We inspect and clean sewers for towns, and we build our own field equipment. Our crews need a tethered camera crawler that drives into a pipe from a manhole and shows its wall at the console.

1. 60 crawlers a year.
2. Pipes from 150 to 600 mm bore, most of them 250 mm or more. Crews change the crawler's size on site with hand keys.
3. The camera must view the wall all round in every pipe size, and look at least 120 degrees to either side of straight ahead. It brings its own light and focuses from 50 mm in front of the head to the far distance.
4. It drives 150 m from the manhole, at 15 m/min or more on the level, forwards and backwards, and can be steered.
5. In pipes of 250 mm and more it passes over debris 30 mm high.
6. One person lowers it: at most 12.5 kg, and at most 600 mm of rigid length with the tether plugged in.
7. Our reels carry 150 m of 7 mm tether with two 1.5 mm² supply cores, two signal pairs and a braid good for 2 kN. The console gives 48 V DC. The crawler may draw 90 W.
8. IP68, in sewage, under up to 10 m of water.
9. A stuck or dead crawler is hauled back by its tether with 1.5 kN. The head takes a 200 N knock from the side.
10. Several runs a day, up to an hour each.
11. Our workshop must be able to take off the head and renew its seals without opening the drive compartment.

We have a general machine shop with welding, sheet metal and 3D printing. Outside suppliers do castings, plastic and rubber mouldings, gears, heat treatment, plating, anodising and circuit boards.

**Design reasoning**

**Two sizes of pipe, one chassis**

The 150 mm pipe sets the width of the chassis and the 250 mm pipe sets the wheels. Grip sets the mass. At 11.4 kg and a friction of 0.5 the tyres pull 0.5 × 112 = 56 N, and tether drag comes out of that. I therefore want weight, up to the limit for one person.

Tracks would grip well, but they fill a small pipe and collect rags. I take four driven wheels and steer by skidding. Each axle carries a brass wheel with an O-ring tyre, 78 mm across. A spacer and a 141 mm rubber-tyred wheel are screwed on to it by two M5 screws. Undoing eight screws turns the large crawler, 176 mm wide, into one 127 mm wide. That one weighs 8.3 kg, so its tyres pull only 0.5 × 81 = 41 N.

The hull is 60 mm wide and milled from brass. Before its bores it weighs about 1.8 kg (222 × 60 × 39 less a trough of 212 × 41 × 35 mm); in aluminium it would be 0.6 kg, and the missing weight would be missing grip. Brass side weights fill the gaps between the wheels. At 60 a year I mill the hull, cover and end pieces from bar. Castings would need patterns, and their seal faces would still be milled.

**Two motors in a 41 mm trough**

One motor for all wheels can't steer, so each side has its own. Two 22 mm motors side by side need 44 mm and don't fit. End to end they need 180 mm, and only 118 mm lie between the bevel drives. I lay them one above the other. The lower one drives the left rear axle. The upper one comes down 22.4 mm through two equal spur gears and drives the right front axle.

Five spur gears of module 1 (23, 50, 50, 50, 23 teeth) join the axles of each side. A chain would need a tensioner inside the sealed hull. The gears' centres add up to 173 mm over a wheelbase of 170, so the idlers stand 10.4 mm above the axles and reach into the hollow cover. They clear the floor by 0.4 mm.

Each gear motor gives 1.0 N m at 129 rpm. After the 2:1 bevel pair and its losses that is 1.87 N m at 64.5 rpm. The small tyres slip long before that, at 41 × 0.039 / 2 = 0.8 N m a side. The large ones slip at 56 × 0.07 / 2 = 2.0 N m, so there the motors' rating is the limit, with 2 × 1.87 / 0.07 = 53 N of pull. The speed is 64.5 × π × 0.14 = 28 m/min on the large wheels and 15.8 m/min on the small ones. The small wheels set the gearheads' ratio of 48:1; with 72:1 they would make only 10.5 m/min.

These spur gears are hobbed and case-hardened. The axles are stainless 420 with a hardened, ground land under two X-rings, and run in two 6901 bearings in a brass carrier. The carrier, its seals and its axle are built on the bench and screwed in as a cartridge.

**A head that rolls and tilts**

A pan-and-tilt head on a mast would need height that a small pipe lacks. I roll the whole fork about the pipe's direction and tilt the camera pod across it. Endless roll needs a slip ring. It lies inside a hollow stainless spindle that is fixed in the nose, and the head turns on the spindle in two angular contact bearings.

The 200 N knock acts 113 mm ahead of the nose plate, so 22.6 N m reach the spindle's root. If the 14.5 mm relief with its 10 mm bore took all of it, the stress would be about 100 MPa; stainless 316 yields at about 205. The bearings act 19 mm apart, and the more loaded one sees about 1.1 kN. A knock on the cheeks' tips, 28 mm further out, raises stress and bearing load by about a quarter, to 125 MPa and 1.4 kN. The nut's preload must fit into what is left, and the bearings' static rating is still to be checked.

The same knock, 32 mm off the roll axis, turns the head with 6.4 N m, where the drive is rated at 0.9 N m. The roll gear and the tilt gear therefore sit on tolerance rings that slip at 1.6 N m and limit what reaches teeth and gearheads. The latter still see 1.6 × 17 / 55 = 0.49 N m against 0.3 rated, so their maker must confirm that peak. An accelerometer reads the roll and a magnet on the trunnion reads the tilt, so a slip doesn't lose the angle.

Each head motor gives 0.3 N m at 30 rpm, and 17 to 55 teeth bring that to 55 degrees/s. Fork and pod weigh about 1.1 kg; 10 mm out of balance they ask 0.11 N m. The rest is left for seal drag, which is still to be measured, so the roll joint has PTFE glide rings in place of plain rubber.

The head is milled and turned from aluminium, since weight there hangs far ahead of the axles. The pod swings 135 degrees each way and a pin stops it at 138. Its back corners pass the fork block with 1.1 mm. An acrylic dome covers a ring of white LEDs. A black hood passes through the dome, keeps their light off the lens and carries a sapphire window. The bought camera focuses from 10 mm.

**Water, current and pull**

Hull and head are filled with nitrogen at 1 bar, which balances 10 m of water. In air this lifts the cover with 0.1 MPa × 217 × 46 mm = 1.0 kN, or 250 N on each of its four M3 screws.

The supply loop has about 4 ohm. At 90 W it carries 2.3 A and leaves 39 V, enough for converters to 24 V and 12 V. The main board lies on the motor brackets under the cover. The head board sits in the fork and needs only power, a data pair and video through the slip ring. Two loose turns of loom under the left cheek cover take up the tilt. When the crawler is hauled back its motors generate, and a resistor on the hull's floor takes the current.

The tether's braid ends in a split clamp. Two 2 mm steel lanyards go from there to a stainless yoke over the socket, so the plug carries no pull. Both hook into one side of the yoke behind a single washer, and one screw frees them.

**Assembly and service**

Idler pins and nose come first, then the roll joint and the fork, whose leads are plugged in before it slides home. The axle cartridges, gears and both drives follow, then the board, tail and cover. Wheels and tether go on last. For service, the nitrogen is let off through both fill valves, the hull's and the head's, before any screw is loosened. Four screws release the fork, and the roll joint then comes apart from the front with the hull's cover closed.

**Check against the brief**

- 60 a year: met. Only the tyre needs a mould.
- 150 mm pipe: met on the small wheels, if the pipe is clean; the wheels' rims clear its wall by 2 mm beside the tyres, their hubs and the rolling head by about 6. One hex key changes the size. 250 mm and more: met on the large ones. The tread is a cone that suits a wall of about 570 mm bore; in a 250 mm pipe it runs on its outer edge.
- View all round: met from 250 mm up, and below by calculation. The cheeks sweep a radius of 47.2 mm. On 66 mm wheels that would clear the invert of a 150 mm pipe by only 0.5 mm, and in a 200 mm pipe the head would meet the invert after about 31 degrees of roll. The small wheels therefore measure 78 mm. They hold the roll axis 53.6 mm above the invert of a 150 mm pipe, 50.6 mm in a 200 mm pipe and 48.9 mm even in a 250 mm pipe. The last clears the cheeks' sweep by under 2 mm, so a full roll is to be tried with the tyres under load. The side weights lose 0.1 kg of brass to these wheels.
- Tilt of 120 degrees: met, 135. Focus from 50 mm: met by the camera's rating. Light: to be tested in a 600 mm pipe.
- 15 m/min: met on the large wheels, 26 to 28. Met by calculation on the small ones, 64.5 × π × 0.077 = 15.6 m/min where the tyres touch a 150 mm pipe, to be timed there as only 4% is spare. The large tyres can ask slightly more than the motors' rating, so pull and motor heat are to be tested on those. Steering by skidding: to be tested. Reach of 150 m: to be tested, since 53 N on the large wheels and 41 N on the small ones must drag the tether. By its section it weighs about 10 kg, so dry friction may reach 0.54 and 0.42. Above that the small crawler needs ballast, and the large one stronger motors and, from 0.57, ballast too.
- Debris of 30 mm: clearance met with the head level, 31 mm under the small wheels (to which the curve of even a 600 mm pipe adds √(300² − 37.5²) − √(300² − 65²) = 5), 43 under the pod and 46 under the hull's screws. A rolled head leaves 27 mm on a flat floor, so crews level it before they drive. Whether the wheels can climb 30 mm is to be tested.
- Mass: about 11.4 kg by estimate, under 12.5; to be weighed.
- Rigid length: met, 507 mm with the plug and the pod at its worst tilt.
- 48 V and 90 W: not shown yet. At their peaks the drives take 2 × 24 V × 1.4 A = 67 W and the head 13 W, about 87 W with the converters' losses. That leaves only 3 W, so it is to be measured, and the drives' peak current cut if it is over. The tether loses another 2.2² × 4 = 19 W; the buyer must say whether the 90 W include them. If they do, the drives' peak must be cut to about 1.1 A each.
- IP68 at 10 m: to be tested. Sewage: open, as bare aluminium touches brass and stainless steel there and must be anodised.
- 1.5 kN haul: met by hand calculation. The one-sided pull bends the yoke to about 240 MPa beside its bore, where brass flat is sure of only 170. The socket's flange helps, but I don't count on it before a proof pull. The yoke has slots on both sides; one lanyard on each brings the stress to about 150 MPa, at the price of a second keeper. That holds only if both pull alike, so I make the yoke of duplex stainless steel 1.4462 instead, good for 450 MPa but slower to mill.
- 200 N knock: met by hand calculation for the spindle, open for bearings and gearheads until their ratings are in. At some tilts the pod's metal stands up to 3 mm proud of the cheeks and takes the knock itself; the dome stays inside.
- An hour's run: heat to be tested, as there is no fan. Several runs a day: an endurance run must show the wear of seals and gears.
- Head service: met for the seals in the head. The static O-ring under the spindle's flange can only be changed with the nose plate off the hull. Can the buyer accept that? If not, the spindle must be fastened from the front. The slip ring doesn't seal the spindle's bore, so the hull loses its nitrogen too and must be refilled.

There is no brake: without power the crawler hangs on its tether. It isn't built for explosive gas. Sewers can hold methane, so the console must give power only while a gas detector reads clear; where it measures, and whether that suffices without a certified build, a specialist must settle.

Not yet in the model that follows:

- Gas interlock: without it the crawler isn't released.
- Anodising of the outer aluminium pieces, save the lens hood.

design.py (build123d, millimetres) builds the pieces and their assembly, and ends with product, the parts list, where each made piece names the folder of its shop programs. Its other words: bodies: what moves as one, the first standing still; joins: how the copies of a body hold; joints: a tree, each at 0 in the pose drawn; couples: gears, screws, belts and cables; rolls: how it runs on the floor; cables: drawn only; order: each copy with the way it comes from, and how far; show: about six seconds of the product at work; along: threaded on before the wire is fixed; planet: wheels on a carrier; yearly: how many are made in a year; spec: the ratings, loads, sizes and flows of such a product; drives: what moves each axis; tools: tool points with their payload. Part 1 of 4:

FILE: design.py
"""Tethered sewer camera crawler: brass hull, four geared wheels, roll-and-tilt camera head."""
import math

from build123d import *


# ---------------------------------------------------------------- shop standards
PITCH = {1.6: 0.35, 2: 0.4, 2.5: 0.45, 3: 0.5, 4: 0.7, 5: 0.8, 6: 1}  # ISO 261 coarse
CLEAR = {1.6: 1.8, 2: 2.2, 2.5: 2.9, 3: 3.4, 4: 4.5, 5: 5.5}  # ISO 273
CSK_M25, CSK_M3, CSK_CROSS_M3 = 5.6, 6.72, 5.6  # head diameters, ISO 10642 and ISO 7046
LEAD = 0.4  # lead-in chamfer of bores and spigots
PLAY = 0.03  # a spigot or journal is this much under its bore
TIGHT = 0.03  # a ground pin is this much over the reamed hole that it is pressed into
GLUE_GAP = 0.05
GROOVE = {1: (1.5, 0.75), 1.5: (2, 1.15), 2: (2.7, 1.5)}  # O-ring cord: width and depth of its groove
X_CORD, X_WIDE, X_DEEP, X_GAP = 1.78, 2, 1.55, 0.2  # AS568 X-ring on a turning shaft: section, its closed groove, play of the bore
GLIDE_WIDE, GLIDE_DEEP, GLIDE_RING, GLIDE_CORD = 2.2, 2.45, (0.95, 2), 1.78  # PTFE glide ring: its closed groove, its wall and width, the O-ring behind it
KEY, KEY_IN_SHAFT, KEY_IN_HUB = 3, 1.8, 1.4  # DIN 6885, shafts of 8 to 10
THIN_BORE, THIN_OD, THIN_W, THIN_LIP_D = 10, 15, 4, 13.6  # 6700 bearings of the transfer gears and the trunnions
THIN_SEAT_D, THIN_RELIEF, THIN_SHOULDER_D = THIN_OD - 0.01, 0.3, 11.5  # a light press; a shoulder touches the inner ring alone
E_CLIP_D, E_CLIP_T, E_CLIP_SLOT = 5, 0.7, 0.75  # DIN 6799 size 5
DOWEL_D, DOWEL_L, DOWEL_DEEP = 2, 6, 4  # ISO 2338
DOWEL_SLIP = (2.05, 2.5)  # diameter and depth of the hole that a dowel slips into

# ---------------------------------------------------------------- skeleton
AXLE_Z, AXLE_X = 70, 85  # axle height, half the wheelbase
ROLL_RISE, TAIL_RISE = 4, 2  # the roll axis and the tether socket lie this far above the axles
TILT_X = 225
HEAD_ROLL = -20
WHEEL_ANGLE = 108

# ---------------------------------------------------------------- hull; heights from the axle line
HULL_REAR, HULL_FRONT, HULL_W = -115, 107, 60
HULL_BOTTOM, HULL_TOP = -20, 19
HULL_MID, HULL_SIDE = (HULL_REAR + HULL_FRONT) / 2, HULL_W / 2
TROUGH_L, TROUGH_W, TROUGH_R, FLOOR = 212, 41, 5.5, -16
COVER_SEAL = (217, 46, 8)  # length, width and corner radius of the O-ring's centre line
END_BORE, END_SEAL_D = 21, 24.5  # spigot bore in each end of the hull and its O-ring
END_T, END_RELIEF = 5, 0.4  # nose plate and flange of the rear block; their tops stay clear of the cover
NOSE_W = HULL_W - 2 * END_RELIEF  # clear of the front carriers' flanges, which seal on the hull alone
END_SCREWS = [(y, z) for y in (-26.5, 26.5) for z in (-15, 15)]
M3_DEEP = 5.8  # blind M3 threads that take 5 mm of screw
COVER_SCREWS = [(HULL_MID + x, y) for x in (-66, 66) for y in (-27, 27)]
COVER_DOWELS = [(HULL_MID - 30, 27.2), (HULL_MID + 30, -27.2)]
COVER_L = HULL_FRONT - HULL_REAR + 2 * (END_T - END_RELIEF)  # clear of the roll spindle's flange either way round
COVER_H, COVER_CHAMFER = 23.5, 12
COVER_POCKET, BOARD_ROOM, BOARD_ROOM_DEEP = 18, (204, 28, TROUGH_R), 21.5
COVER_RECESS_D, COVER_SEAT = 7, 7

WEIGHT_T, WEIGHT_HOLLOW_R = 12, 41
WEIGHT_NOTCH_W, WEIGHT_NOTCH_Z, WEIGHT_CORNER_R = 14, 4, 4
WEIGHT_SCREWS, WEIGHT_CBORE, WEIGHT_THREAD = (-3, -13), (8, 5), 6.1

# ---------------------------------------------------------------- wheel drive; stations from the centre plane
MODULE, AXLE_TEETH, IDLER_TEETH, BACKLASH = 1, 23, 50, 0.08
GEAR_IN, GEAR_OUT, GEAR_HUB_D = 14, 20, 15
IDLER_X = MODULE * IDLER_TEETH
IDLER_RISE = math.sqrt((MODULE * (AXLE_TEETH + IDLER_TEETH) / 2) ** 2 - (AXLE_X - IDLER_X) ** 2)
IDLER_XS = (-IDLER_X, 0, IDLER_X)
BUSH_D, BUSH_OD = 6, 10  # sintered bush 6 x 10 x 6
PIN_END, PIN_SEAT_D, PIN_HEAD_D, PIN_HEAD_T, PIN_RECESS_D = 12.2, 7, 9, 1.5, 9.5
PIN_SEAL_D, PIN_SEAL_AT, PIN_SEAL_CORD = 5.5, (26, 27.4), 1  # groove of the O-ring that seals each pin in the wall
BEVEL_TEETH, PINION_TEETH, BEVEL_FACE, BEVEL_FRONT = 30, 15, 5, 6
PINION_SHOULDER, PINION_SHOULDER_D = 16.5, 12.5  # from the axle's centre line
PINION_STEM_D, PINION_BEARING_OD, PINION_BEARING_W = 10, 19, 7  # 3800, two rows
MOTOR_X, MOTOR_D, MOTOR_L, MOTOR_GEAR_L = 59, 22, 90, 38  # three planetary stages, then a four-pole motor of 28 mN m with its Hall sensors
MOTOR_BOSS_D, MOTOR_BOSS_H, MOTOR_SHAFT_D, MOTOR_SHAFT_L, MOTOR_FLAT, MOTOR_FLAT_AT = 12, 1.5, 6, 14, 0.5, 2
MOTOR_SCREWS = [(9 * math.cos(math.radians(a)), 9 * math.sin(math.radians(a))) for a in (60, 180, 300)]
WIRE_D, WIRE_ANGLE, OUTLET = 2.4, 45, (4, 4, 5)  # a motor's lead leaves its tail and lies along its side
LACING_AT, LOWER_LACING_AT, LACING_W, LACING_T = (82, 67), (30, 70), 4, 0.3  # behind the face of the upper and of the lower motor
# The right motor lies above the left one and comes down to its bevel pinion through two equal spur gears.
TRANSFER_MODULE, TRANSFER_TEETH, TRANSFER_FACE = 0.8, 28, 6
TRANSFER_RISE = TRANSFER_MODULE * TRANSFER_TEETH
TRANSFER_W, TRANSFER_ROOM, TRANSFER_PLATE_T, TRANSFER_HUB_D = 24, 7, 5, 9  # 24 passes between the idler pins
TRANSFER_ROOM_D, TRANSFER_OPENING, TRANSFER_INSET, TRANSFER_THREAD = 24.8, 13, 0.5, 5.8
TRANSFER_SCREWS, TRANSFER_DOWELS = [(TRANSFER_RISE / 2, y) for y in (-9.3, 9.3)], [(-11, 9.8), (TRANSFER_RISE + 10.5, -9.8)]
BRACKET_T, BRACKET_W, BRACKET_SINK, BRACKET_NOTCH = AXLE_X - MOTOR_X - PINION_SHOULDER, 26, 0.5, 2
BRACKET_WALL, BRACKET_SEAT_D = BRACKET_T - PINION_BEARING_W, PINION_BEARING_OD - 0.01  # a light press
BRACKET_SCREW_Y, BRACKET_RELIEF_D, BRACKET_RELIEF, BRACKET_CBORE_D = 9.5, 15, 0.4, 6
BRACKET_MID, BRACKET_FOOT, BRACKET_TOP = MOTOR_X + BRACKET_T / 2, FLOOR - BRACKET_SINK, TRANSFER_RISE + BRACKET_W / 2
BRACKET_SEAT = (2 * (MOTOR_X + BRACKET_T + TROUGH_R), BRACKET_W + 0.2, TROUGH_R)
BRACKET_SCREWS = [(x, y) for x in (-BRACKET_MID, BRACKET_MID) for y in (-BRACKET_SCREW_Y, BRACKET_SCREW_Y)]
FIT_D, FIT_L, FIT_THREAD_L, FIT_DEEP, BRACKET_THREAD = 4, 6, 7, 2.2, 9.3  # two shoulder screws, reamed into each bracket's foot, set the bevel pinion's place
FIT_HOLES, FIT_SLOTS, FIT_SLOT_L = BRACKET_SCREWS[::2], BRACKET_SCREWS[1::2], 4.3  # in the floor one has a reamed hole, the other a slot that points at it and lies inside the seal's lip
BONDED_SEAL, BRACKET_SEAL = (3.6, 7.5, 1), (4.5, 8, 1)  # under each screw that passes through the floor
RESISTOR_AT, RESISTOR, RESISTOR_HOLE, RESISTOR_LEGS = (-83, -4), (21, 15.8, 5), (3.6, 6), (4, 10.9)  # TO-247: its screw, body, hole and legs

AXLE_D, AXLE_SEAT_D, AXLE_LAND_D = 12, 10, 15
BEARING_OD, BEARING_W = 24, 6  # 6901
BEARING_AT, END_FLOAT = (21.5, 35.5), 0.05  # the float keeps the carrier's screws from preloading the bearings
AXLE_SHIM, CARRIER_SHIM = (10, 16, 0.5), (17, 23.9, 0.2)  # DIN 988, chosen at assembly: they take up the bearings' widths and set the bevel wheel
GEAR_HUB_END, AXLE_STEP = BEARING_AT[0] - AXLE_SHIM[2], BEARING_AT[0] + 0.4  # the shim bears on the inner ring, never on the axle's step
AXLE_SHOULDER, AXLE_SEALS_AT = BEARING_AT[1] + BEARING_W, (43, 46)  # two X-rings with grease between them
CIRCLIP_D, CIRCLIP_T, CIRCLIP_SLOT, CIRCLIP_LAND = 9.6, 1, 1.1, 1.4  # DIN 471 10 x 1
BEVEL_CLIP_AT = BEVEL_FRONT - AXLE_SHIM[2]
LONG_KEY, SHORT_KEY, KEY_MARGIN = 14, 6, 0.7
CARRIER_D, CARRIER_FLANGE_D, CARRIER_FLANGE_T, CARRIER_FLATS = 28, 48, 3, 37
CARRIER_BOSS_D, CARRIER_BOSS_END, CARRIER_NOSE_D, CARRIER_END = 30, 43.5, 23, 49
CARRIER_THROAT_D, CARRIER_THROAT, CARRIER_SEAL_D = 19, 0.5, 31.5
CARRIER_SCREWS = [(x, y) for x in (-18, 18) for y in (-8, 8)]
HULL_LIP_D = 21  # the hull's lip bears on the inner bearing's outer ring

# ---------------------------------------------------------------- wheels; stations from the centre plane
SMALL_IN, SMALL_OUT, SMALL_IN_D, SMALL_OUT_D = 31, 43, 74, 68
SMALL_TYRE_D, SMALL_TYRE_CORD, SMALL_TYRE_AT = 71, 7, 37.5  # 78 across, so that the head rolls clear of the invert in pipes up to 250 mm
SMALL_RECESS_D, SMALL_RECESS, SMALL_PLAY = 49.5, 34, 0.5  # it runs this far from the carrier
SMALL_HUB_D, SMALL_FACE, SMALL_THREAD, SMALL_BOSS_D, SMALL_END = 41, 52, 8.7, 20, 58  # alone, the small wheels pass a 150 mm pipe
HUB_SEAT, AXLE_END, AXLE_HEX, AXLE_HEX_D = CARRIER_END + SMALL_PLAY, SMALL_END - 0.5, 11, 12.4
AXLE_THREAD, HUB_WASHER_D, HUB_WASHER_T = 8.5, 16, 2.5
HUB_D, HUB_IN = 46, SMALL_OUT + 0.3
HUB_HOLLOW_END, HUB_BORE, HUB_SPIGOT_D, HUB_END = 61.5, 11, 20, 68
WHEEL_IN, WHEEL_OUT, DISC_IN_D, DISC_OUT_D = 65, 88, 120, 108
WHEEL_SCREW_R, WHEEL_CBORE_D, WHEEL_CENTRE_D = 16, 10, 6
WHEEL_SCREW_SEAT, DISC_RECESS = 74.5, HUB_END + 1
RIM_GROOVE_D, RIM_GROOVE = 109, (76, 80)  # keeps the tyre from creeping off the cone
NOTCHES, NOTCH_D, NOTCH_R = 32, 6, 61.2
LUGS, LUG_D, LUG_BLEND, LUG_ANGLE, TREAD_IN_R, TREAD_OUT_R = 24, 8.8, 1.5, 3, 66, 59.6

# ---------------------------------------------------------------- rear block; lengths back from the hull
NECK_END, NECK_TOP, NECK_CHAMFER = 40, 7, 7
BLOCK_END, BLOCK_W, BLOCK_R = 64, 28, 4
REAR_SPIGOT, WIRE_BORE, SOCKET_BORE, SOCKET_BORE_DEEP, SOCKET_SEAL_D = 3, 10, 16, 22, 19.5
REAR_VALVE_AT = 50
SOCKET_T, SOCKET_D, SOCKET_BARREL, SOCKET_TAIL = 5, 20, 18, 12
SOCKET_SCREWS = [(x, y) for x in (-10.3, 10.3) for y in (-10.3, 10.3)]
SOCKET_THREAD = 9
YOKE_W, YOKE_H, YOKE_T, YOKE_CHAMFER, YOKE_EAR = 46, 28, 6, 7, 4
YOKE_GAP, YOKE_BORE, YOKE_CBORE = 29, 20.5, (6, 3)
LANYARD_D, LANYARD_SLOT, LANYARD_STOP = 2, 2.5, (4.5, 6)  # 7 x 7 wire rope, 2.3 kN each
LANYARD_HOLES = [(x, y) for x in (-19.5, 19.5) for y in (-4, 4)]
STOP_SEAT, KEEPER_THREAD, KEEPER_WASHER = (4.7, 2), 10, (3.2, 9, 0.8)  # the lanyards hook in from the side, behind an ISO 7093 washer
PLUG_GAP, PLUG_L, PLUG_GRIP = 1, 61, 10
TETHER_D, HOSE_D = 7, 12
CLAMP_L, CLAMP_W, CLAMP_H, CLAMP_RIDGE, CLAMP_SLOPE, CLAMP_CORNER = 52, 28, 19, 12, 30, 7
CLAMP_RAMP, CLAMP_RAMP_ANGLE = 20, 7  # both halves taper toward the hose
CLAMP_SCREWS = [(x, z) for x in (-10, 10) for z in (24, 46)]
SADDLE_CBORE_D, SADDLE_SEAT, SADDLE_SLIT_AT, SADDLE_SLIT = 6, 4, 37, (1.5, 2)
CLAMP_HOSE = 10  # the tether's stop ferrule bears on the floor of the hose's seat
CLAMP_BORE, CLAMP_GRIP_D, CLAMP_GRIP = 7.5, 6.5, 14  # only the far end squeezes the jacket
CLAMP_WIRE_X, CLAMP_WIRE_SLOT, CLAMP_POCKET_AT, CLAMP_POCKET = 8.5, 2.2, 12, (6, 6.5, 1)  # the lanyards' stops lie between the halves
CLAMP_AT, CLAMP_HEADING = (-506, 64, 10), 148
HOSE_PATH = [(-274, -1, 69), (-299, -2, 56), (-326, -1, 38), (-356, 3, 20), (-388, 8, 10.5), (-425, 19, 9.5), (-462, 38, 9.5)]
TETHER_PATH = [(-580, 146, 95), (-547, 218, 58), (-503, 296, 62)]  # x, y and heading on the floor
TIE_W, TIE_T = 4.8, 1.3

# ---------------------------------------------------------------- roll joint; stations along the roll axis
NOSE_FACE = HULL_FRONT + END_T
NECK_D, NECK_FLANGE_D, NECK_FLANGE_T = 25, 32, 3
NOSE_SPIGOT, STUB_D, STUB_FLAT, NECK_SEAL_D, STUB_NUT_T = 2, 16, 7, 19.5, 4
COLLAR_X, COLLAR_D, BARREL_X, BARREL_D, FLANGE_X, FORK_X = 115.5, 36, 129, 54, 138, 147
COLLAR_HOLE, COLLAR_HOLE_X = (2.5, 1.8), 120.5  # for a pin spanner
BARREL_NOTCH_D, BARREL_NOTCH_R, BARREL_NOTCH_L = 10, 30, 6
ROLL_BORE, ROLL_OD, ROLL_W = 20, 32, 7  # 71804 bearings back to back, so that they carry 19 mm apart
ROLL_SEALS_AT = (116.3, 119.3)  # two PTFE glide rings with grease between them
ROLL_BEARING_AT = (122.5, 122.5 + ROLL_W)
ROLL_STACK = ROLL_BEARING_AT[1] + ROLL_W
ROLL_DRAW, ROLL_SHIM = 0.8, (29.5, 31.9, 0.3)  # the pair may be 0.5 narrow: the nut draws further, and a thicker shim goes under the plate's spigot
ROLL_THREAD_D, ROLL_RELIEF_D, ROLL_RELIEF_L, SPINDLE_END = 18, 16.5, 1.5, 142  # M18 x 1
SPINDLE_BORE = 10  # the slip ring's plugs pass lengthwise
SLIP_D, SLIP_L, SLIP_SET = 12.5, 20, 133  # capsule slip ring
SLIP_X, ROTOR_D, ROTOR_FLATS = SPINDLE_END - SLIP_L, 6, 4.5
FINE_MODULE, WHEEL_TEETH, HEAD_PINION_TEETH, FINE_FACE, FINE_BACKLASH = 0.5, 55, 17, 4, 0.04
FINE_CENTRES = FINE_MODULE * (WHEEL_TEETH + HEAD_PINION_TEETH) / 2
CLUTCH_D, CLUTCH_T, CLUTCH_W, CLUTCH_STRIP, CLUTCH_WAVES = 22, 0.75, 3, 0.2, 20  # roll and tilt gear each slip on a tolerance ring
CLUTCH_FLANGE_D, CLUTCH_FLANGE_T, NUT_SLOT = 23.5, 0.6, (2, 1)
HEAD_GEAR_D, HEAD_GEAR_L, HEAD_CAN_D, HEAD_CAN_L, HEAD_MOTOR_L = 16, 29.4, 17, 17, 48  # four planetary stages, a coreless motor of 2 mN m, its encoder
HEAD_BOSS_D, HEAD_SHAFT_D, HEAD_SCREW_R, HEAD_THREAD = 10, 3, 6.5, 4.5
ROLL_MOTOR_ANGLE, ROLL_MOTOR_X = 225, SPINDLE_END + 0.5
ROLL_MOTOR_AT = (FINE_CENTRES * math.cos(math.radians(ROLL_MOTOR_ANGLE)), FINE_CENTRES * math.sin(math.radians(ROLL_MOTOR_ANGLE)))
ROLL_TEETH_X = ROLL_STACK + CLUTCH_FLANGE_T
ROLL_SHAFT_L, ROLL_NUT_END = ROLL_MOTOR_X - ROLL_TEETH_X, ROLL_TEETH_X + FINE_FACE + NUT_SLOT[1]
PLATE_X, PLATE_TOP = 140.5, 150  # the motor plate lies in a pocket of the roll housing
PINION_ROOM_D, PINION_ROOM_X, HEAD_ROOM = 10.6, ROLL_STACK + 0.1, (4, 2)  # in the pocket's floor, for the pinion and the motor's screws
PLATE_RECESS_D, PLATE_RECESS_X, PLATE_MOTOR_ROOM = 29.3, ROLL_MOTOR_X + 0.5, HEAD_GEAR_D + 0.6
PLATE_SCREW_R, PLATE_SCREW_ANGLES = 19.3, (0, 110, 180, 290)  # between the motor and the posts; they bear a knock on the head
PLATE_THREAD, PLATE_CBORE = 5.8, (5, 4.5)
HEAD_BOARD_X, HEAD_BOARD_POSTS, POST_D, POST_THREAD = PLATE_TOP + 3, [(15, 14), (-15, 14), (15, -14)], 5, 5.2

# ---------------------------------------------------------------- fork
FORK_W, FORK_H, FORK_END, FORK_CHAMFER = 58, 56, 193, 3.5
FORK_ROOM, FORK_ROOM_END = (46, 44, 10), 191
FORK_SEAL = (50.4, 48.4, 12.2)
FORK_SCREWS, FORK_CBORE, FORK_THREAD = [(x, y) for x in (-25, 25) for y in (-24, 24)], (6, 3.3), 7.1
DISH_X, DISH_Y, DISH_D, DISH_DEEP, PORT_X = 177, 10, 16, 1.5, 180.5
# cheeks: x from the tilt axis, stations from the centre plane
CHEEK_IN, CHEEK_REBATE, CHEEK_OUT, CHEEK_CHAMFER, CHEEK_REAR_CHAMFER = 26, FORK_W / 2, 40, 3, 8
LID_SPAN, LID_R, LID_IN, LID_PLAY = 50, 24.5, 37.5, 0.1
LID_SCREW_R, LID_SCREW_X, LID_THREAD = 21.3, (-45, -5), 6.3
LID_SCREWS = [(x, y) for x in LID_SCREW_X for y in (-LID_SCREW_R, LID_SCREW_R)] + [(-LID_SPAN - LID_SCREW_R, 0), (LID_SCREW_R, 0)]
CHEEK_ROOM_R, CHEEK_FLOOR, LID_SEAL_R = 15.7, 32, 17.7
BOSS_IN, TILT_BOSS_D, MOTOR_PILOT_D = 24, 20, 18
TILT_SEAL_AT, THRUST_WASHER, TILT_FLOAT = BOSS_IN + 0.9, (10.2, 14, 0.5), 0.15  # a washer on each side locates the pod
TILT_BEARING_AT = CHEEK_FLOOR - THIN_W
TILT_IDLER_X, TILT_MOTOR_Y = -FINE_MODULE * WHEEL_TEETH, 4.5  # the tilt motor passes over the roll motor
TILT_MOTOR_AT = (TILT_IDLER_X - math.sqrt(FINE_CENTRES**2 - TILT_MOTOR_Y**2), TILT_MOTOR_Y)
TILT_TEETH = (32.5, 32.5 + FINE_FACE)
TILT_SHAFT_L = TILT_TEETH[1] - CHEEK_IN
TILT_PIN_D, TILT_PIN_L, TILT_PIN_DEEP, TILT_IDLER_HUB_D = 4, 8, 3.5, 7
CHEEK_SCREWS = [(-58.5, -7.5), (-58.5, 7.5), (-41, -10)]
CHEEK_SEAL_X, CHEEK_SEAL = -49, (30, 32, 5)
STOP_R, STOP_ANGLE, STOP_GROOVE = 13.5, 138, (3.5, 3.5)
STOP_D, STOP_L, STOP_DEEP = 3, 8, 4  # ISO 2338
TRUNNION_IN, TRUNNION_FLANGE_D, TRUNNION_FLANGE_T, TRUNNION_SCREW_R, TRUNNION_COLLAR_D = 19.5, 21, 2, 8.2, 12
TRUNNION_SCREW_ANGLES, TRUNNION_THREAD = (60, 180, 300), 4.6
SQUARE, SQUARE_D, SQUARE_END, TRUNNION_END, HUB_RECESS_D = 6, 8, 35.5, 37, 14
SMALL_CLIP_D, SMALL_CLIP_T, SMALL_CLIP_SLOT = 5.7, 0.7, 0.8  # DIN 471 6 x 0.7
LOOM_BORE, LOOM_END, LOOM_MOUTH, LOOM_SEAL_D = 7.6, 35.5, 0.3, 11  # the loom's six-way plug passes
LOOM_FLAT, MAGNET, MAGNET_AT = 4.6, (18, 21, 1.5), 33.3  # the angle sensor's magnet comes off with its carrier
LINER_D, LINER_BORE, LINER_L, LINER_SLIT, LOOM_BUSH_BORE = LOOM_BORE + 0.1, 1.5, 10, 0.3, 8  # linings that hold the loom and keep it from chafing

# ---------------------------------------------------------------- camera pod; lengths ahead of the tilt axis
POD_W, POD_H, POD_R = 50, 52, 6
POD_FACE, POD_SHOULDER, POD_BACK, POD_BLEND = 13, -16, -27, 6
CAMERA_ROOM, CAMERA_ROOM_R, CAMERA_SEAT, CAMERA_RELIEF = 25.5, 3, -8, (14, 2)
CAMERA_W, CAMERA_HOLDER, LENS_D, LENS_END, FOCUS_CELL = 22, 14, 14, 20, (9, 13)
CAMERA_SCREWS = [(-8.6, -8.6), (8.6, 8.6)]
BOARD_T, M2_DEEP = 1.6, 6.2
BEZEL_T, BEZEL_CHAMFER, BEZEL_THREAD = 4, 2, 6.7
BEZEL_SCREWS = [(x, y) for x in (-20, 20) for y in (-21, 21)]
DOME_D, DOME_R, DOME_PLAY = 42, FORK_H / 2 - 1, 0.2  # at any tilt the cheeks meet a wall first
DOME_FLANGE_D, DOME_FLANGE_T, DOME_ROOT, DOME_SEAL_D = 46, 2.5, 0.3, 41.5
DOME_ROOM_D, DOME_ROOM_END, DOME_ROOM_CHAMFER = 38, 17.5, 2
HOOD_D, HOOD_END, HOOD_BORE, HOOD_FOOT_D, HOOD_FLANGE_D, HOOD_FLANGE_T = 24, 25, 15, 18, 26, 1
HOOD_SEAT_D, HOOD_SEAT_T, HOOD_SEAT_PLAY = 36, 3, 0.2  # a metal seat takes a knock on the hood into the pod
PLUG_ROOM, PLUG_ROOM_END, PLUG_NOTCH_X = (31, 10, 3), 2, 10.2
HOOD_SEAL_AT, WINDOW_SEAL_D = DOME_ROOM_END + 0.4, 18
WINDOW_D, WINDOW_T, WINDOW_RING_M, WINDOW_RING_PITCH, WINDOW_RING_T, WINDOW_RING_BORE = 20, 2, 21, 0.5, 2, 17.5
WINDOW_AT = HOOD_END - WINDOW_RING_T - WINDOW_T
LAMP_D, LAMP_BORE, LAMP_SCREWS = 37, HOOD_FOOT_D + 0.4, [(0, -15.2), (0, 15.2)]

# ---------------------------------------------------------------- boards
MAIN_BOARD, MAIN_WINDOW = (180, 26, 2), (18, 13, 4)
HEAD_BOARD, HEAD_BOARD_HOLE, HEAD_BOARD_NOTCH_R = (43, 41, 9), SPINDLE_BORE, 9
BOARD_HOLE = {2: 2.2, 2.5: 2.7}
PLUG_H, PLUG_RISE, FLAT_PLUG_RISE = 4.3, 2.2, 1.2  # height of an upright socket, of a lying socket's middle, and of a flat one's
MAIN_PLUGS = {"tether": -MAIN_BOARD[0] / 2, "head": MAIN_BOARD[0] / 2, "motor": 13}  # x of each socket's mouth
BRAKE_PLUG_Y = -7  # under the tether's socket
HEAD_PLUGS = {"slip ring": (9, 0), "roll motor": (4, -15.5), "tilt motor": (-12.5, 7.5), "camera": (-14, 1), "sensor": (-5, 15)}
LAMP_PLUG_X = 12.4  # the loom's socket lies on one side of the lens, the camera's on the other


# ================================================================ modelling helpers
def polar(r, angle):
    return r * math.cos(math.radians(angle)), r * math.sin(math.radians(angle))


def corners(profile):
    """(radius, z) of a turned outline given as (diameter, z), or (diameter, z, chamfer) at a broken corner."""
    points, out = [Vector(p[0] / 2, p[1]) for p in profile], []
    for k, p in enumerate(profile):
        near = (points[k - 1], points[(k + 1) % len(points)])
        out += [points[k] + (q - points[k]).normalized() * p[2] for q in near] if len(p) > 2 else [points[k]]
    return [(p.X, p.Y) for p in out]


def half_section(profile):
    with BuildSketch() as sketch:
        with BuildLine():
            Polyline(*corners(profile), close=True)
        make_face()
    return Plane.XZ * sketch.sketch


def turned(profile):
    with BuildPart() as part:
        revolve(half_section(profile), Axis.Z)
    return part.part


def sleeve(bore, outside, z0, z1, edge=0.2):
    return [(bore, z0, edge), (outside, z0, edge), (outside, z1, edge), (bore, z1, edge)]


def point_of(d):
    """Height of a 118 degree drill point."""
    return d / 2 / math.tan(math.radians(59))


def core(m):
    return round(m - PITCH[m], 2)


def tapped(m, depth):
    """A blind tapped hole, drilled two pitches deeper; like all holes it runs from z = 0 toward -z."""
    end = depth + 2 * PITCH[m]
    return turned([(0, 0), (m, 0), (m, -depth), (core(m), -depth), (core(m), -end), (0, -end - point_of(core(m)))])


def reamed(d, depth):
    """A blind dowel hole, drilled 0.2 under and 0.5 deeper."""
    pilot, end = d - 0.2, depth + 0.5
    return turned([(0, 0), (d, 0), (d, -depth), (pilot, -depth), (pilot, -end), (0, -end - point_of(pilot))])


def plain(d, depth):
    return turned([(0, 0), (d, 0), (d, -depth), (0, -depth)])


def seat(d, depth):
    """A bore with a lead-in."""
    return turned([(0, 0), (d + 2 * LEAD, 0), (d, -LEAD), (d, -depth), (0, -depth)])


def counterbored(m, head, depth):
    return turned([(0, 0), (head[0], 0), (head[0], -head[1]), (CLEAR[m], -head[1]), (CLEAR[m], -depth), (0, -depth)])


def countersunk(m, head, depth):
    return turned([(0, 0), (head, 0), (CLEAR[m], (CLEAR[m] - head) / 2), (CLEAR[m], -depth), (0, -depth)])


def ring_groove(d, cord=1.5):
    wide, deep = GROOVE[cord]
    return turned([(d - wide, 0), (d + wide, 0), (d + wide, -deep), (d - wide, -deep)])


def gland(shaft, starts, wide=X_WIDE, deep=X_DEEP):
    """(diameter, z) along a bore with a closed groove for a seal at each start."""
    bore, floor = shaft + X_GAP, shaft + 2 * deep
    return [p for z in starts for p in ((bore, z), (floor, z), (floor, z + wide), (bore, z + wide))]


def d_section(d, flat):
    """A round hole with a flat at x = flat."""
    with BuildSketch() as sketch:
        Circle(d / 2)
        with Locations((flat, 0)):
            Rectangle(d, d, align=(Align.MIN, Align.CENTER), mode=Mode.SUBTRACT)
    return sketch.sketch


def shaft_hole(d):
    """The D-shaped bore for a motor's shaft."""
    return d_section(d + PLAY, (d + PLAY) / 2 - MOTOR_FLAT)


def hexagon(across_flats):
    with BuildSketch() as sketch:
        RegularPolygon(across_flats / 2, 6, major_radius=False)
    return sketch.sketch


def loop_outline(length, width, r):
    with BuildSketch() as sketch:
        if 2 * r < width:
            RectangleRounded(length, width, r)
        else:
            SlotOverall(length, width)
    return sketch.sketch


def loop_groove(length, width, r, cord=1.5):
    wide, deep = GROOVE[cord]
    with BuildPart() as part:
        with BuildSketch():
            add(loop_outline(length + wide, width + wide, r + wide / 2))
            add(loop_outline(length - wide, width - wide, r - wide / 2), mode=Mode.SUBTRACT)
        extrude(amount=-deep)
    return part.part


def facing(points, way):
    """Places on a face that looks along way."""
    return [Plane(p, z_dir=way).location for p in points]


def level(points, z, way=1):
    """Places on a face at height z that looks up (1) or down (-1)."""
    return [Location((x, y, z), (0 if way > 0 else 180, 0, 0)) for x, y in points]


def half_tooth(module, teeth, backlash, r):
    """Half the angle of a 20 degree involute tooth at radius r, in degrees."""
    involute, pressure = lambda a: math.tan(a) - a, math.radians(20)
    base = module * teeth / 2 * math.cos(pressure)
    return math.degrees((math.pi * module / 2 - backlash) / (module * teeth) + involute(pressure) - involute(math.acos(base / max(r, base))))


def spur_outline(module, teeth, backlash):
    """Involute teeth, one of them on +x."""
    pitch = module * teeth / 2
    root, tip = pitch - 1.25 * module, pitch + module
    foot = max(root, pitch * math.cos(math.radians(20)))
    at = lambda r, k, side: polar(r, 360 * k / teeth + side * half_tooth(module, teeth, backlash, r))
    with BuildLine() as tooth:
        for side in (-1, 1):
            ThreePointArc(at(foot, 0, side), at(pitch, 0, side), at(tip, 0, side))
            if foot > root:
                Line(at(root, 0, side), at(foot, 0, side))
        Line(at(tip, 0, -1), at(tip, 0, 1))
        Line(at(root, 0, 1), at(root, 1, -1))
    return Face(Wire([edge.rotate(Axis.Z, 360 * k / teeth) for k in range(teeth) for edge in tooth.edges()]))


def bevel_tooth_space(teeth, mate):
    """One gap of a straight bevel gear on +x, with the cone's apex at the origin and the gear toward +z."""
    cone, r = math.atan2(teeth, mate), MODULE * teeth / 2
    back = r / math.cos(cone)  # radius of the equivalent spur gear
    heights = [h * MODULE for h in (-1.25, -0.5, 0, 0.5, 1.1)]
    flank = [(h, math.radians(180 * MODULE / (2 * back) - half_tooth(MODULE, 2 * back / MODULE, 1.5 * BACKLASH, back + h))) for h in heights]
    outline = [(back + h, a) for h, a in flank] + [(back + 1.5 * MODULE, 0)] + [(back + h, -a) for h, a in flank[::-1]]
    heel = [Vector(q * math.cos(a) * math.cos(cone), q * math.sin(a), MODULE * mate / 2 - (q * math.cos(a) - back) * math.sin(cone)) for q, a in outline]
    toe = 1 - BEVEL_FACE / (r / math.sin(cone))
    with BuildPart() as gap:
        loft([Face(Wire.make_polygon([p * f for p in heel])) for f in (toe - 0.03, 1.03)], ruled=True)
    return gap.part


def bevel_rim(teeth, mate):
    """(diameter, z) round the toothed rim of a bevel gear: toe root, toe tip, heel tip, heel root."""
    cone, r = math.atan2(teeth, mate), MODULE * teeth / 2
    toe = 1 - BEVEL_FACE / (r / math.sin(cone))
    at = lambda h, f: (2 * f * (r + h * MODULE * math.cos(cone)), f * (MODULE * mate / 2 - h * MODULE * math.sin(cone)))
    return [at(-1.5, toe), at(1, toe), at(1, 1), at(-2, 1)]


def keyway(bore, wide, deep):
    """Section of a hub's keyway, on +x."""
    with BuildSketch() as sketch:
        Rectangle(bore / 2 + deep, wide, align=(Align.MIN, Align.CENTER))
    return sketch.sketch


def key_plane(shaft, deep, z):
    """Floor of a shaft's keyway on +x; the key's length runs along the plane's x."""
    return Plane((shaft / 2 - deep, 0, z), x_dir=(0, 0, 1), z_dir=(1, 0, 0))


def meshed(phase, teeth, mate, a, b):
    """Angle of the gear at b that meshes with the gear at a, which stands at phase."""
    line = math.degrees(math.atan2(b[1] - a[1], b[0] - a[0]))
    return line + 180 + 180 / mate - (phase - line) * teeth / mate


# ================================================================ chassis
def make_hull():
    with BuildPart() as hull:
        with BuildSketch(Plane.XY.offset(HULL_BOTTOM)):
            with Locations((HULL_MID, 0)):
                Rectangle(HULL_FRONT - HULL_REAR, HULL_W)
        extrude(amount=HULL_TOP - HULL_BOTTOM)
        with BuildSketch(Plane.XY.offset(FLOOR)):  # trough for gears and motors
            with Locations((HULL_MID, 0)):
                RectangleRounded(TROUGH_L, TROUGH_W, TROUGH_R)
        extrude(amount=HULL_TOP - FLOOR, mode=Mode.SUBTRACT)
        with BuildSketch(Plane.XY.offset(FLOOR)):  # guides the motor brackets as they slide into mesh
            RectangleRounded(*BRACKET_SEAT)
        extrude(amount=-BRACKET_SINK, mode=Mode.SUBTRACT)
        with Locations(*level(FIT_HOLES, FLOOR)):
            add(plain(FIT_D, FLOOR - HULL_BOTTOM), mode=Mode.SUBTRACT)
        with BuildSketch(Plane.XY.offset(HULL_BOTTOM)):  # the slots take up the scatter in the screws' distance
            with Locations(*FIT_SLOTS):
                SlotOverall(FIT_SLOT_L, FIT_D, rotation=90)
        extrude(amount=FLOOR - HULL_BOTTOM, mode=Mode.SUBTRACT)
        with Locations(*level([RESISTOR_AT], FLOOR)):
            add(plain(CLEAR[3], FLOOR - HULL_BOTTOM), mode=Mode.SUBTRACT)
        with Locations((HULL_MID, 0, HULL_TOP)):
            add(loop_groove(*COVER_SEAL, cord=2), mode=Mode.SUBTRACT)
        with Locations(*level(COVER_SCREWS, HULL_TOP)):
            add(tapped(3, M3_DEEP), mode=Mode.SUBTRACT)
        with Locations(*level(COVER_DOWELS, HULL_TOP)):
            add(reamed(DOWEL_D, DOWEL_DEEP), mode=Mode.SUBTRACT)
        wall = HULL_SIDE - TROUGH_W / 2
        for side in (1, -1):
            on_side = lambda points: Locations(*facing([(x, side * HULL_SIDE, z) for x, z in points], (0, side, 0)))
            with on_side([(-AXLE_X, 0), (AXLE_X, 0)]):
                add(seat(CARRIER_D, HULL_SIDE - BEARING_AT[0]), mode=Mode.SUBTRACT)
                add(plain(HULL_LIP_D, wall), mode=Mode.SUBTRACT)
                add(ring_groove(CARRIER_SEAL_D), mode=Mode.SUBTRACT)
            with on_side([(axle + x, z) for axle in (-AXLE_X, AXLE_X) for x, z in CARRIER_SCREWS]):
                add(tapped(3, M3_DEEP), mode=Mode.SUBTRACT)
            with on_side([(x, IDLER_RISE) for x in IDLER_XS]):
                add(plain(PIN_RECESS_D, PIN_HEAD_T), mode=Mode.SUBTRACT)
                add(Pos(0, 0, -PIN_HEAD_T) * seat(PIN_SEAT_D, wall), mode=Mode.SUBTRACT)
            with on_side([(0, z) for z in WEIGHT_SCREWS]):
                add(tapped(4, WEIGHT_THREAD), mode=Mode.SUBTRACT)
        for x, rise, way in ((HULL_FRONT, ROLL_RISE, 1), (HULL_REAR, TAIL_RISE, -1)):
            with Locations(*facing([(x, 0, rise)], (way, 0, 0))):
                add(seat(END_BORE, END_T + 1), mode=Mode.SUBTRACT)
            with Locations(*facing([(x, y, z) for y, z in END_SCREWS], (way, 0, 0))):
                add(tapped(3, M3_DEEP), mode=Mode.SUBTRACT)
    return hull.part


def make_cover():
    with BuildPart() as cover:
        with BuildSketch():
            with Locations((HULL_MID, 0)):
                Rectangle(COVER_L, HULL_W)
        extrude(amount=COVER_H)
        chamfer(cover.edges().group_by(Axis.Z)[-1], COVER_CHAMFER)
        for room, deep in (((TROUGH_L, TROUGH_W, TROUGH_R), COVER_POCKET), (BOARD_ROOM, BOARD_ROOM_DEEP)):  # for the idlers and the main board
            with BuildSketch():
                with Locations((HULL_MID, 0)):
                    RectangleRounded(*room)
            extrude(amount=deep, mode=Mode.SUBTRACT)
        with Locations(*level(COVER_SCREWS, COVER_H)):
            add(counterbored(3, (COVER_RECESS_D, COVER_H - COVER_SEAT), COVER_H), mode=Mode.SUBTRACT)
        with Locations(*level(COVER_DOWELS, 0, -1)):
            add(reamed(*DOWEL_SLIP), mode=Mode.SUBTRACT)
    return cover.part


def make_side_weight():
    with BuildPart() as weight:
        with BuildSketch() as outline:
            with Locations((0, (HULL_TOP + HULL_BOTTOM) / 2)):
                Rectangle(2 * (AXLE_X - WEIGHT_HOLLOW_R / 2), HULL_TOP - HULL_BOTTOM)
            with Locations((-AXLE_X, 0), (AXLE_X, 0)):
                Circle(WEIGHT_HOLLOW_R, mode=Mode.SUBTRACT)
            with Locations((0, HULL_TOP)):
                SlotOverall(2 * (HULL_TOP - WEIGHT_NOTCH_Z), WEIGHT_NOTCH_W, rotation=90, mode=Mode.SUBTRACT)
            fillet(outline.vertices().group_by(Axis.Y)[-1].sort_by(Axis.X)[1:3], WEIGHT_CORNER_R)
        extrude(amount=WEIGHT_T)
        with Locations(*level([(0, z) for z in WEIGHT_SCREWS], WEIGHT_T)):
            add(counterbored(4, WEIGHT_CBORE, WEIGHT_T), mode=Mode.SUBTRACT)
    return weight.part


def end_plate_outline(rise, width=HULL_W):
    """The hull's end, about its bore."""
    with BuildSketch() as sketch:
        with Locations((0, HULL_BOTTOM - rise)):
            Rectangle(width, HULL_TOP - END_RELIEF - HULL_BOTTOM, align=(Align.CENTER, Align.MIN))
    return sketch.sketch


NOSE_HOLES, TAIL_HOLES = [[(y, z - rise) for y, z in END_SCREWS] for rise in (ROLL_RISE, TAIL_RISE)]


def make_nose_plate():
    with BuildPart() as plate:
        extrude(end_plate_outline(ROLL_RISE, NOSE_W), amount=END_T)
        add(turned([(0, 0), (END_BORE - PLAY, 0), (END_BORE - PLAY, -NOSE_SPIGOT, LEAD), (0, -NOSE_SPIGOT)]))
        with BuildSketch(Plane.XY.offset(END_T)):  # the flat keeps the spindle from turning
            Circle(STUB_D / 2)
            with Locations((0, -STUB_FLAT)):
                Rectangle(STUB_D, STUB_D, align=(Align.CENTER, Align.MAX), mode=Mode.SUBTRACT)
        extrude(amount=-END_T - NOSE_SPIGOT, mode=Mode.SUBTRACT)
        with Locations((0, 0, END_T)):
            add(ring_groove(NECK_SEAL_D), mode=Mode.SUBTRACT)
        with Locations(*level([(0, 0)], 0, -1)):
            add(ring_groove(END_SEAL_D), mode=Mode.SUBTRACT)
        with Locations(*level(NOSE_HOLES, END_T)):
            add(plain(CLEAR[3], END_T), mode=Mode.SUBTRACT)
    return plate.part


def make_rear_block():
    with BuildPart() as block:
        extrude(end_plate_outline(TAIL_RISE), amount=END_T)
        with BuildSketch():
            RectangleRounded(BLOCK_W, BLOCK_W, BLOCK_R)
        extrude(amount=BLOCK_END)
        with BuildSketch(Plane.XY.offset(END_T)):  # the neck is lower than the block, and chamfered
            Rectangle(2 * BLOCK_W, BLOCK_W + 2)
            side, foot = BLOCK_W / 2, NECK_TOP - NECK_CHAMFER
            Polygon((side, -BLOCK_W), (side, foot), (side - NECK_CHAMFER, NECK_TOP), (NECK_CHAMFER - side, NECK_TOP), (-side, foot), (-side, -BLOCK_W), align=None, mode=Mode.SUBTRACT)
        extrude(amount=NECK_END - END_T, mode=Mode.SUBTRACT)
        add(turned([(0, 0), (END_BORE - PLAY, 0), (END_BORE - PLAY, -REAR_SPIGOT, LEAD), (0, -REAR_SPIGOT)]))
        with Locations(*level([(0, 0)], 0, -1)):
            add(ring_groove(END_SEAL_D), mode=Mode.SUBTRACT)
        with Locations(*level(TAIL_HOLES, END_T)):
            add(plain(CLEAR[3], END_T), mode=Mode.SUBTRACT)
        with Locations((0, 0, BLOCK_END)):
            add(seat(SOCKET_BORE, SOCKET_BORE_DEEP), mode=Mode.SUBTRACT)
            add(plain(WIRE_BORE, BLOCK_END + REAR_SPIGOT), mode=Mode.SUBTRACT)
            add(ring_groove(SOCKET_SEAL_D), mode=Mode.SUBTRACT)
        with Locations(*level(SOCKET_SCREWS, BLOCK_END)):
            add(tapped(3, SOCKET_THREAD), mode=Mode.SUBTRACT)
        with Locations(*facing([(-BLOCK_W / 2, 0, REAR_VALVE_AT)], (-1, 0, 0))):  # port of the fill valve
            add(plain(5, BLOCK_W / 2), mode=Mode.SUBTRACT)
    return block.part

def make_tow_yoke():
    with BuildPart() as yoke:
        with BuildSketch(Plane.XY.offset(-YOKE_EAR)) as outline:
            Rectangle(YOKE_W, YOKE_H)
            chamfer(outline.vertices(), YOKE_CHAMFER)
        extrude(amount=YOKE_EAR + YOKE_T)
        Box(YOKE_GAP, YOKE_H, YOKE_EAR, align=(Align.CENTER, Align.CENTER, Align.MAX), mode=Mode.SUBTRACT)
        with Locations((0, 0, YOKE_T)):
            add(plain(YOKE_BORE, YOKE_T), mode=Mode.SUBTRACT)
        with Locations(*level(SOCKET_SCREWS, YOKE_T)):
            add(counterbored(3, YOKE_CBORE, YOKE_T), mode=Mode.SUBTRACT)
        with BuildSketch(Plane.XY.offset(-YOKE_EAR)):  # slots for the lanyards, open to the side
            with Locations(*[(math.copysign(YOKE_W / 2, x), y) for x, y in LANYARD_HOLES]):
                SlotCenterToCenter(YOKE_W - 2 * abs(LANYARD_HOLES[0][0]), LANYARD_SLOT)
        extrude(amount=YOKE_EAR + YOKE_T, mode=Mode.SUBTRACT)
        with Locations(*level(LANYARD_HOLES, -YOKE_EAR, -1)):
            add(plain(*STOP_SEAT), mode=Mode.SUBTRACT)
        for side in (1, -1):
            with Locations(*facing([(side * YOKE_W / 2, 0, YOKE_T / 2)], (side, 0, 0))):
                add(tapped(3, KEEPER_THREAD), mode=Mode.SUBTRACT)
    return yoke.part


CLAMP_FLANK = CLAMP_H / 2 - (CLAMP_W - CLAMP_RIDGE) / 2 * math.tan(math.radians(CLAMP_SLOPE))
CLAMP_SECTION = [(CLAMP_W / 2, CLAMP_FLANK), (CLAMP_RIDGE / 2, CLAMP_H / 2), (-CLAMP_RIDGE / 2, CLAMP_H / 2), (-CLAMP_W / 2, CLAMP_FLANK)]
CLAMP_RAMP_PLACE = Location((0, CLAMP_H / 2, CLAMP_RAMP), (-CLAMP_RAMP_ANGLE, 0, 0))
CLAMP_POCKETS = [(side * CLAMP_WIRE_X, CLAMP_POCKET_AT + CLAMP_POCKET[1] / 2) for side in (1, -1)]


def clamp_half():
    """z runs along the tether from the hose end; the halves meet at y = 0."""
    with BuildPart() as half:
        with BuildSketch():
            Polygon((CLAMP_W / 2, 0), *CLAMP_SECTION, (-CLAMP_W / 2, 0), align=None)
        extrude(amount=CLAMP_L)
        with BuildSketch(Plane.XZ):  # corners of the hose end
            Polygon((CLAMP_W / 2 - CLAMP_CORNER, 0), (CLAMP_W / 2, 0), (CLAMP_W / 2, CLAMP_CORNER), align=None)
            mirror(about=Plane.YZ)
        extrude(amount=CLAMP_H, both=True, mode=Mode.SUBTRACT)
        with Locations(CLAMP_RAMP_PLACE):
            Box(CLAMP_W, CLAMP_H, CLAMP_L, align=(Align.CENTER, Align.MIN, Align.MAX), mode=Mode.SUBTRACT)
        with Locations(*level([(0, 0)], 0, -1)):
            add(seat(HOSE_D, CLAMP_HOSE), mode=Mode.SUBTRACT)
            add(plain(CLAMP_BORE, CLAMP_L - CLAMP_GRIP), mode=Mode.SUBTRACT)
            add(plain(CLAMP_GRIP_D, CLAMP_L), mode=Mode.SUBTRACT)
        with BuildSketch(Plane.XZ):
            with Locations(*CLAMP_POCKETS):
                RectangleRounded(*CLAMP_POCKET)
        extrude(amount=STOP_SEAT[0] / 2, both=True, mode=Mode.SUBTRACT)
        with Locations(*[(x, 0, z) for x, z in CLAMP_POCKETS]):
            Box(CLAMP_WIRE_SLOT, CLAMP_WIRE_SLOT, CLAMP_RAMP, align=(Align.CENTER, Align.CENTER, Align.MAX), mode=Mode.SUBTRACT)
    return half.part


def make_tether_clamp():
    with BuildPart() as clamp:
        add(clamp_half())
        with Locations(*facing([(x, 0, z) for x, z in CLAMP_SCREWS], (0, -1, 0))):
            add(plain(3, CLAMP_H / 2), mode=Mode.SUBTRACT)
    return clamp.part


def make_clamp_saddle():
    with BuildPart() as saddle:
        add(clamp_half())
        with Locations(*facing([(x, CLAMP_H / 2, z) for x, z in CLAMP_SCREWS], (0, 1, 0))):
            add(counterbored(3, (SADDLE_CBORE_D, CLAMP_H / 2 - SADDLE_SEAT), CLAMP_H / 2), mode=Mode.SUBTRACT)
        with Locations((0, CLAMP_H / 2, SADDLE_SLIT_AT)):
            Box(CLAMP_W, SADDLE_SLIT[1], SADDLE_SLIT[0], align=(Align.CENTER, Align.MAX, Align.CENTER), mode=Mode.SUBTRACT)
    return saddle.part


# ================================================================ wheel drive
BRACKET_YS = (-BRACKET_SCREW_Y, BRACKET_SCREW_Y)
TRANSFER_SHAFTS = [(0, 0), (TRANSFER_RISE, 0)]
UPPER_SCREWS = [(TRANSFER_RISE + x, y) for x, y in MOTOR_SCREWS]
UPPER_FACE = -TRANSFER_ROOM - TRANSFER_PLATE_T
TRANSFER_TEETH_AT = (-(TRANSFER_ROOM + TRANSFER_FACE) / 2, -(TRANSFER_ROOM - TRANSFER_FACE) / 2)


def upright(width, inset=0):
    """From the floor to the main board, about the bevel pinion's axis, with x upward."""
    with BuildSketch() as sketch:
        with Locations(((BRACKET_TOP + BRACKET_FOOT) / 2, 0)):
            Rectangle(BRACKET_TOP - BRACKET_FOOT - 2 * inset, width)
    return sketch.sketch


def pinion_wall():
    """It carries a bevel pinion's bearing, and the main board on two pads."""
    with BuildPart() as wall:
        with BuildSketch():
            add(upright(BRACKET_W))
            with Locations((BRACKET_TOP, 0)):
                Rectangle(2 * BRACKET_NOTCH, TRANSFER_OPENING, mode=Mode.SUBTRACT)
        extrude(amount=BRACKET_T)
        with Locations(*level([(0, 0)], 0, -1)):
            add(seat(MOTOR_BOSS_D, BRACKET_T), mode=Mode.SUBTRACT)
        with Locations((0, 0, BRACKET_T)):  # seat of the pinion's bearing; its floor clears the inner ring
            add(seat(BRACKET_SEAT_D, PINION_BEARING_W), mode=Mode.SUBTRACT)
            add(plain(BRACKET_RELIEF_D, PINION_BEARING_W + BRACKET_RELIEF), mode=Mode.SUBTRACT)
        with Locations(*facing([(BRACKET_FOOT, y, BRACKET_T / 2) for y in BRACKET_YS], (-1, 0, 0))):
            add(reamed(FIT_D, FIT_DEEP), mode=Mode.SUBTRACT)
            add(tapped(3, BRACKET_THREAD), mode=Mode.SUBTRACT)
        with Locations(*facing([(BRACKET_TOP, y, BRACKET_T / 2) for y in BRACKET_YS], (1, 0, 0))):
            add(tapped(2.5, POST_THREAD), mode=Mode.SUBTRACT)
    return wall.part


def make_motor_bracket():
    """On the left motor's face."""
    with BuildPart() as bracket:
        add(pinion_wall())
        with Locations(*level(MOTOR_SCREWS, BRACKET_T)):  # the motor's screws lie under the bearing
            add(plain(BRACKET_CBORE_D, PINION_BEARING_W + BRACKET_RELIEF), mode=Mode.SUBTRACT)
        with Locations(*level(MOTOR_SCREWS, BRACKET_WALL - BRACKET_RELIEF)):
            add(countersunk(2.5, CSK_M25, BRACKET_WALL), mode=Mode.SUBTRACT)
    return bracket.part


def transfer_lands():
    """What stands round the two transfer gears and carries the plate."""
    with BuildSketch() as sketch:
        add(upright(TRANSFER_W))
        with Locations(*TRANSFER_SHAFTS):
            Circle(TRANSFER_ROOM_D / 2, mode=Mode.SUBTRACT)
            Rectangle(TRANSFER_OPENING, BRACKET_W, mode=Mode.SUBTRACT)
        Rectangle(BRACKET_TOP, TRANSFER_OPENING, align=(Align.MIN, Align.CENTER), mode=Mode.SUBTRACT)
    return sketch.sketch


def make_transfer_bracket():
    """With the transfer plate it holds both transfer gears between bearings."""
    with BuildPart() as bracket:
        add(pinion_wall())
        extrude(transfer_lands(), amount=TRANSFER_ROOM, dir=(0, 0, -1))
        with Locations(*level(TRANSFER_SHAFTS[1:], 0, -1)):
            add(seat(THIN_SEAT_D, THIN_W), mode=Mode.SUBTRACT)
            add(plain(THIN_LIP_D, BRACKET_T), mode=Mode.SUBTRACT)
        with Locations(*level(TRANSFER_SCREWS, -TRANSFER_ROOM, -1)):
            add(tapped(2.5, TRANSFER_THREAD), mode=Mode.SUBTRACT)
        with Locations(*level(TRANSFER_DOWELS, -TRANSFER_ROOM, -1)):
            add(reamed(DOWEL_D, DOWEL_DEEP), mode=Mode.SUBTRACT)
    return bracket.part


def make_transfer_plate():
    """It carries the right motor, and the transfer gear's rear bearing."""
    with BuildPart() as plate:
        extrude(Plane.XY.offset(UPPER_FACE) * upright(TRANSFER_W, TRANSFER_INSET), amount=TRANSFER_PLATE_T)
        with Locations(*level(TRANSFER_SHAFTS[1:], UPPER_FACE, -1)):
            add(seat(MOTOR_BOSS_D, TRANSFER_PLATE_T), mode=Mode.SUBTRACT)
        with Locations((0, 0, -TRANSFER_ROOM)):
            add(seat(THIN_SEAT_D, THIN_W), mode=Mode.SUBTRACT)
            add(plain(THIN_LIP_D, TRANSFER_PLATE_T), mode=Mode.SUBTRACT)
        with Locations(*level(UPPER_SCREWS, -TRANSFER_ROOM)):
            add(countersunk(2.5, CSK_M25, TRANSFER_PLATE_T), mode=Mode.SUBTRACT)
        with Locations(*level(TRANSFER_SCREWS, -TRANSFER_ROOM)):
            add(plain(CLEAR[2.5], TRANSFER_PLATE_T), mode=Mode.SUBTRACT)
        with Locations(*level(TRANSFER_DOWELS, -TRANSFER_ROOM)):
            add(plain(DOWEL_SLIP[0], TRANSFER_PLATE_T), mode=Mode.SUBTRACT)
    return plate.part


def gear_blank(module, teeth):
    return module * (teeth + 2)


TRANSFER_RIM = [(gear_blank(TRANSFER_MODULE, TRANSFER_TEETH), z) for z in TRANSFER_TEETH_AT]
TRANSFER_COLLAR, TRANSFER_HUB_AT = BRACKET_WALL - 0.1, UPPER_FACE + MOTOR_FLAT_AT + 0.1  # each gear has 0.1 of end float
TRANSFER_GEAR = [
    (0, -TRANSFER_ROOM - THIN_W), (THIN_BORE, -TRANSFER_ROOM - THIN_W, LEAD), (THIN_BORE, -TRANSFER_ROOM), (THIN_SHOULDER_D, -TRANSFER_ROOM), (THIN_SHOULDER_D, TRANSFER_TEETH_AT[0]),
    *TRANSFER_RIM, (TRANSFER_HUB_D, TRANSFER_TEETH_AT[1], 0.5), (TRANSFER_HUB_D, TRANSFER_COLLAR, 0.2), (MOTOR_SHAFT_D, TRANSFER_COLLAR), (MOTOR_SHAFT_D, MOTOR_SHAFT_L, LEAD), (0, MOTOR_SHAFT_L),
]
TRANSFER_PINION = [
    (0, TRANSFER_HUB_AT), (TRANSFER_HUB_D, TRANSFER_HUB_AT, 0.2), (TRANSFER_HUB_D, TRANSFER_TEETH_AT[0], 0.5), *TRANSFER_RIM,
    (THIN_SHOULDER_D, TRANSFER_TEETH_AT[1]), (THIN_SHOULDER_D, 0), (THIN_BORE, 0), (THIN_BORE, THIN_W, LEAD), (0, THIN_W),
]


def transfer_teeth(profile):
    with BuildPart() as gear:
        revolve(half_section(profile), Axis.Z)
        extrude(spur_outline(TRANSFER_MODULE, TRANSFER_TEETH, BACKLASH), amount=HULL_SIDE, dir=(0, 0, 1), both=True, mode=Mode.INTERSECT)
    return gear.part


def make_transfer_gear():
    """Its stub stands in the bevel pinion as a motor's shaft does."""
    with BuildPart() as gear:
        add(transfer_teeth(TRANSFER_GEAR))
        with Locations((MOTOR_SHAFT_D / 2 - MOTOR_FLAT, 0, TRANSFER_COLLAR)):
            Box(MOTOR_SHAFT_D, MOTOR_SHAFT_D, MOTOR_SHAFT_L, align=(Align.MIN, Align.CENTER, Align.MIN), mode=Mode.SUBTRACT)
    return gear.part


def make_transfer_pinion():
    """On the right motor's shaft; its journal keeps the shaft from bending."""
    with BuildPart() as pinion:
        add(transfer_teeth(TRANSFER_PINION))
        extrude(shaft_hole(MOTOR_SHAFT_D), amount=HULL_SIDE, both=True, mode=Mode.SUBTRACT)
    return pinion.part


CARRIER_SHOULDER = AXLE_SHOULDER + END_FLOAT + CARRIER_SHIM[2]
CARRIER = [
    (BEARING_OD, BEARING_AT[0] + 0.2, LEAD), (CARRIER_D - PLAY, BEARING_AT[0] + 0.2, LEAD), (CARRIER_D - PLAY, HULL_SIDE),
    (CARRIER_FLANGE_D, HULL_SIDE), (CARRIER_FLANGE_D, HULL_SIDE + CARRIER_FLANGE_T), (CARRIER_BOSS_D, HULL_SIDE + CARRIER_FLANGE_T),
    (CARRIER_BOSS_D, CARRIER_BOSS_END, LEAD), (CARRIER_NOSE_D, CARRIER_BOSS_END), (CARRIER_NOSE_D, CARRIER_END, LEAD), (AXLE_LAND_D + X_GAP, CARRIER_END, 0.3),
    *gland(AXLE_LAND_D, AXLE_SEALS_AT)[::-1], (AXLE_LAND_D + X_GAP, CARRIER_SHOULDER + CARRIER_THROAT), (CARRIER_THROAT_D, CARRIER_SHOULDER + CARRIER_THROAT),
    (CARRIER_THROAT_D, CARRIER_SHOULDER), (BEARING_OD, CARRIER_SHOULDER),
]


def make_axle_carrier():
    with BuildPart() as carrier:
        revolve(half_section(CARRIER), Axis.Z)
        Box(2 * CARRIER_FLANGE_D, CARRIER_FLATS, 4 * CARRIER_END, mode=Mode.INTERSECT)
        with Locations(*level(CARRIER_SCREWS, HULL_SIDE + CARRIER_FLANGE_T)):
            add(countersunk(3, CSK_M3, CARRIER_FLANGE_T), mode=Mode.SUBTRACT)
    return carrier.part
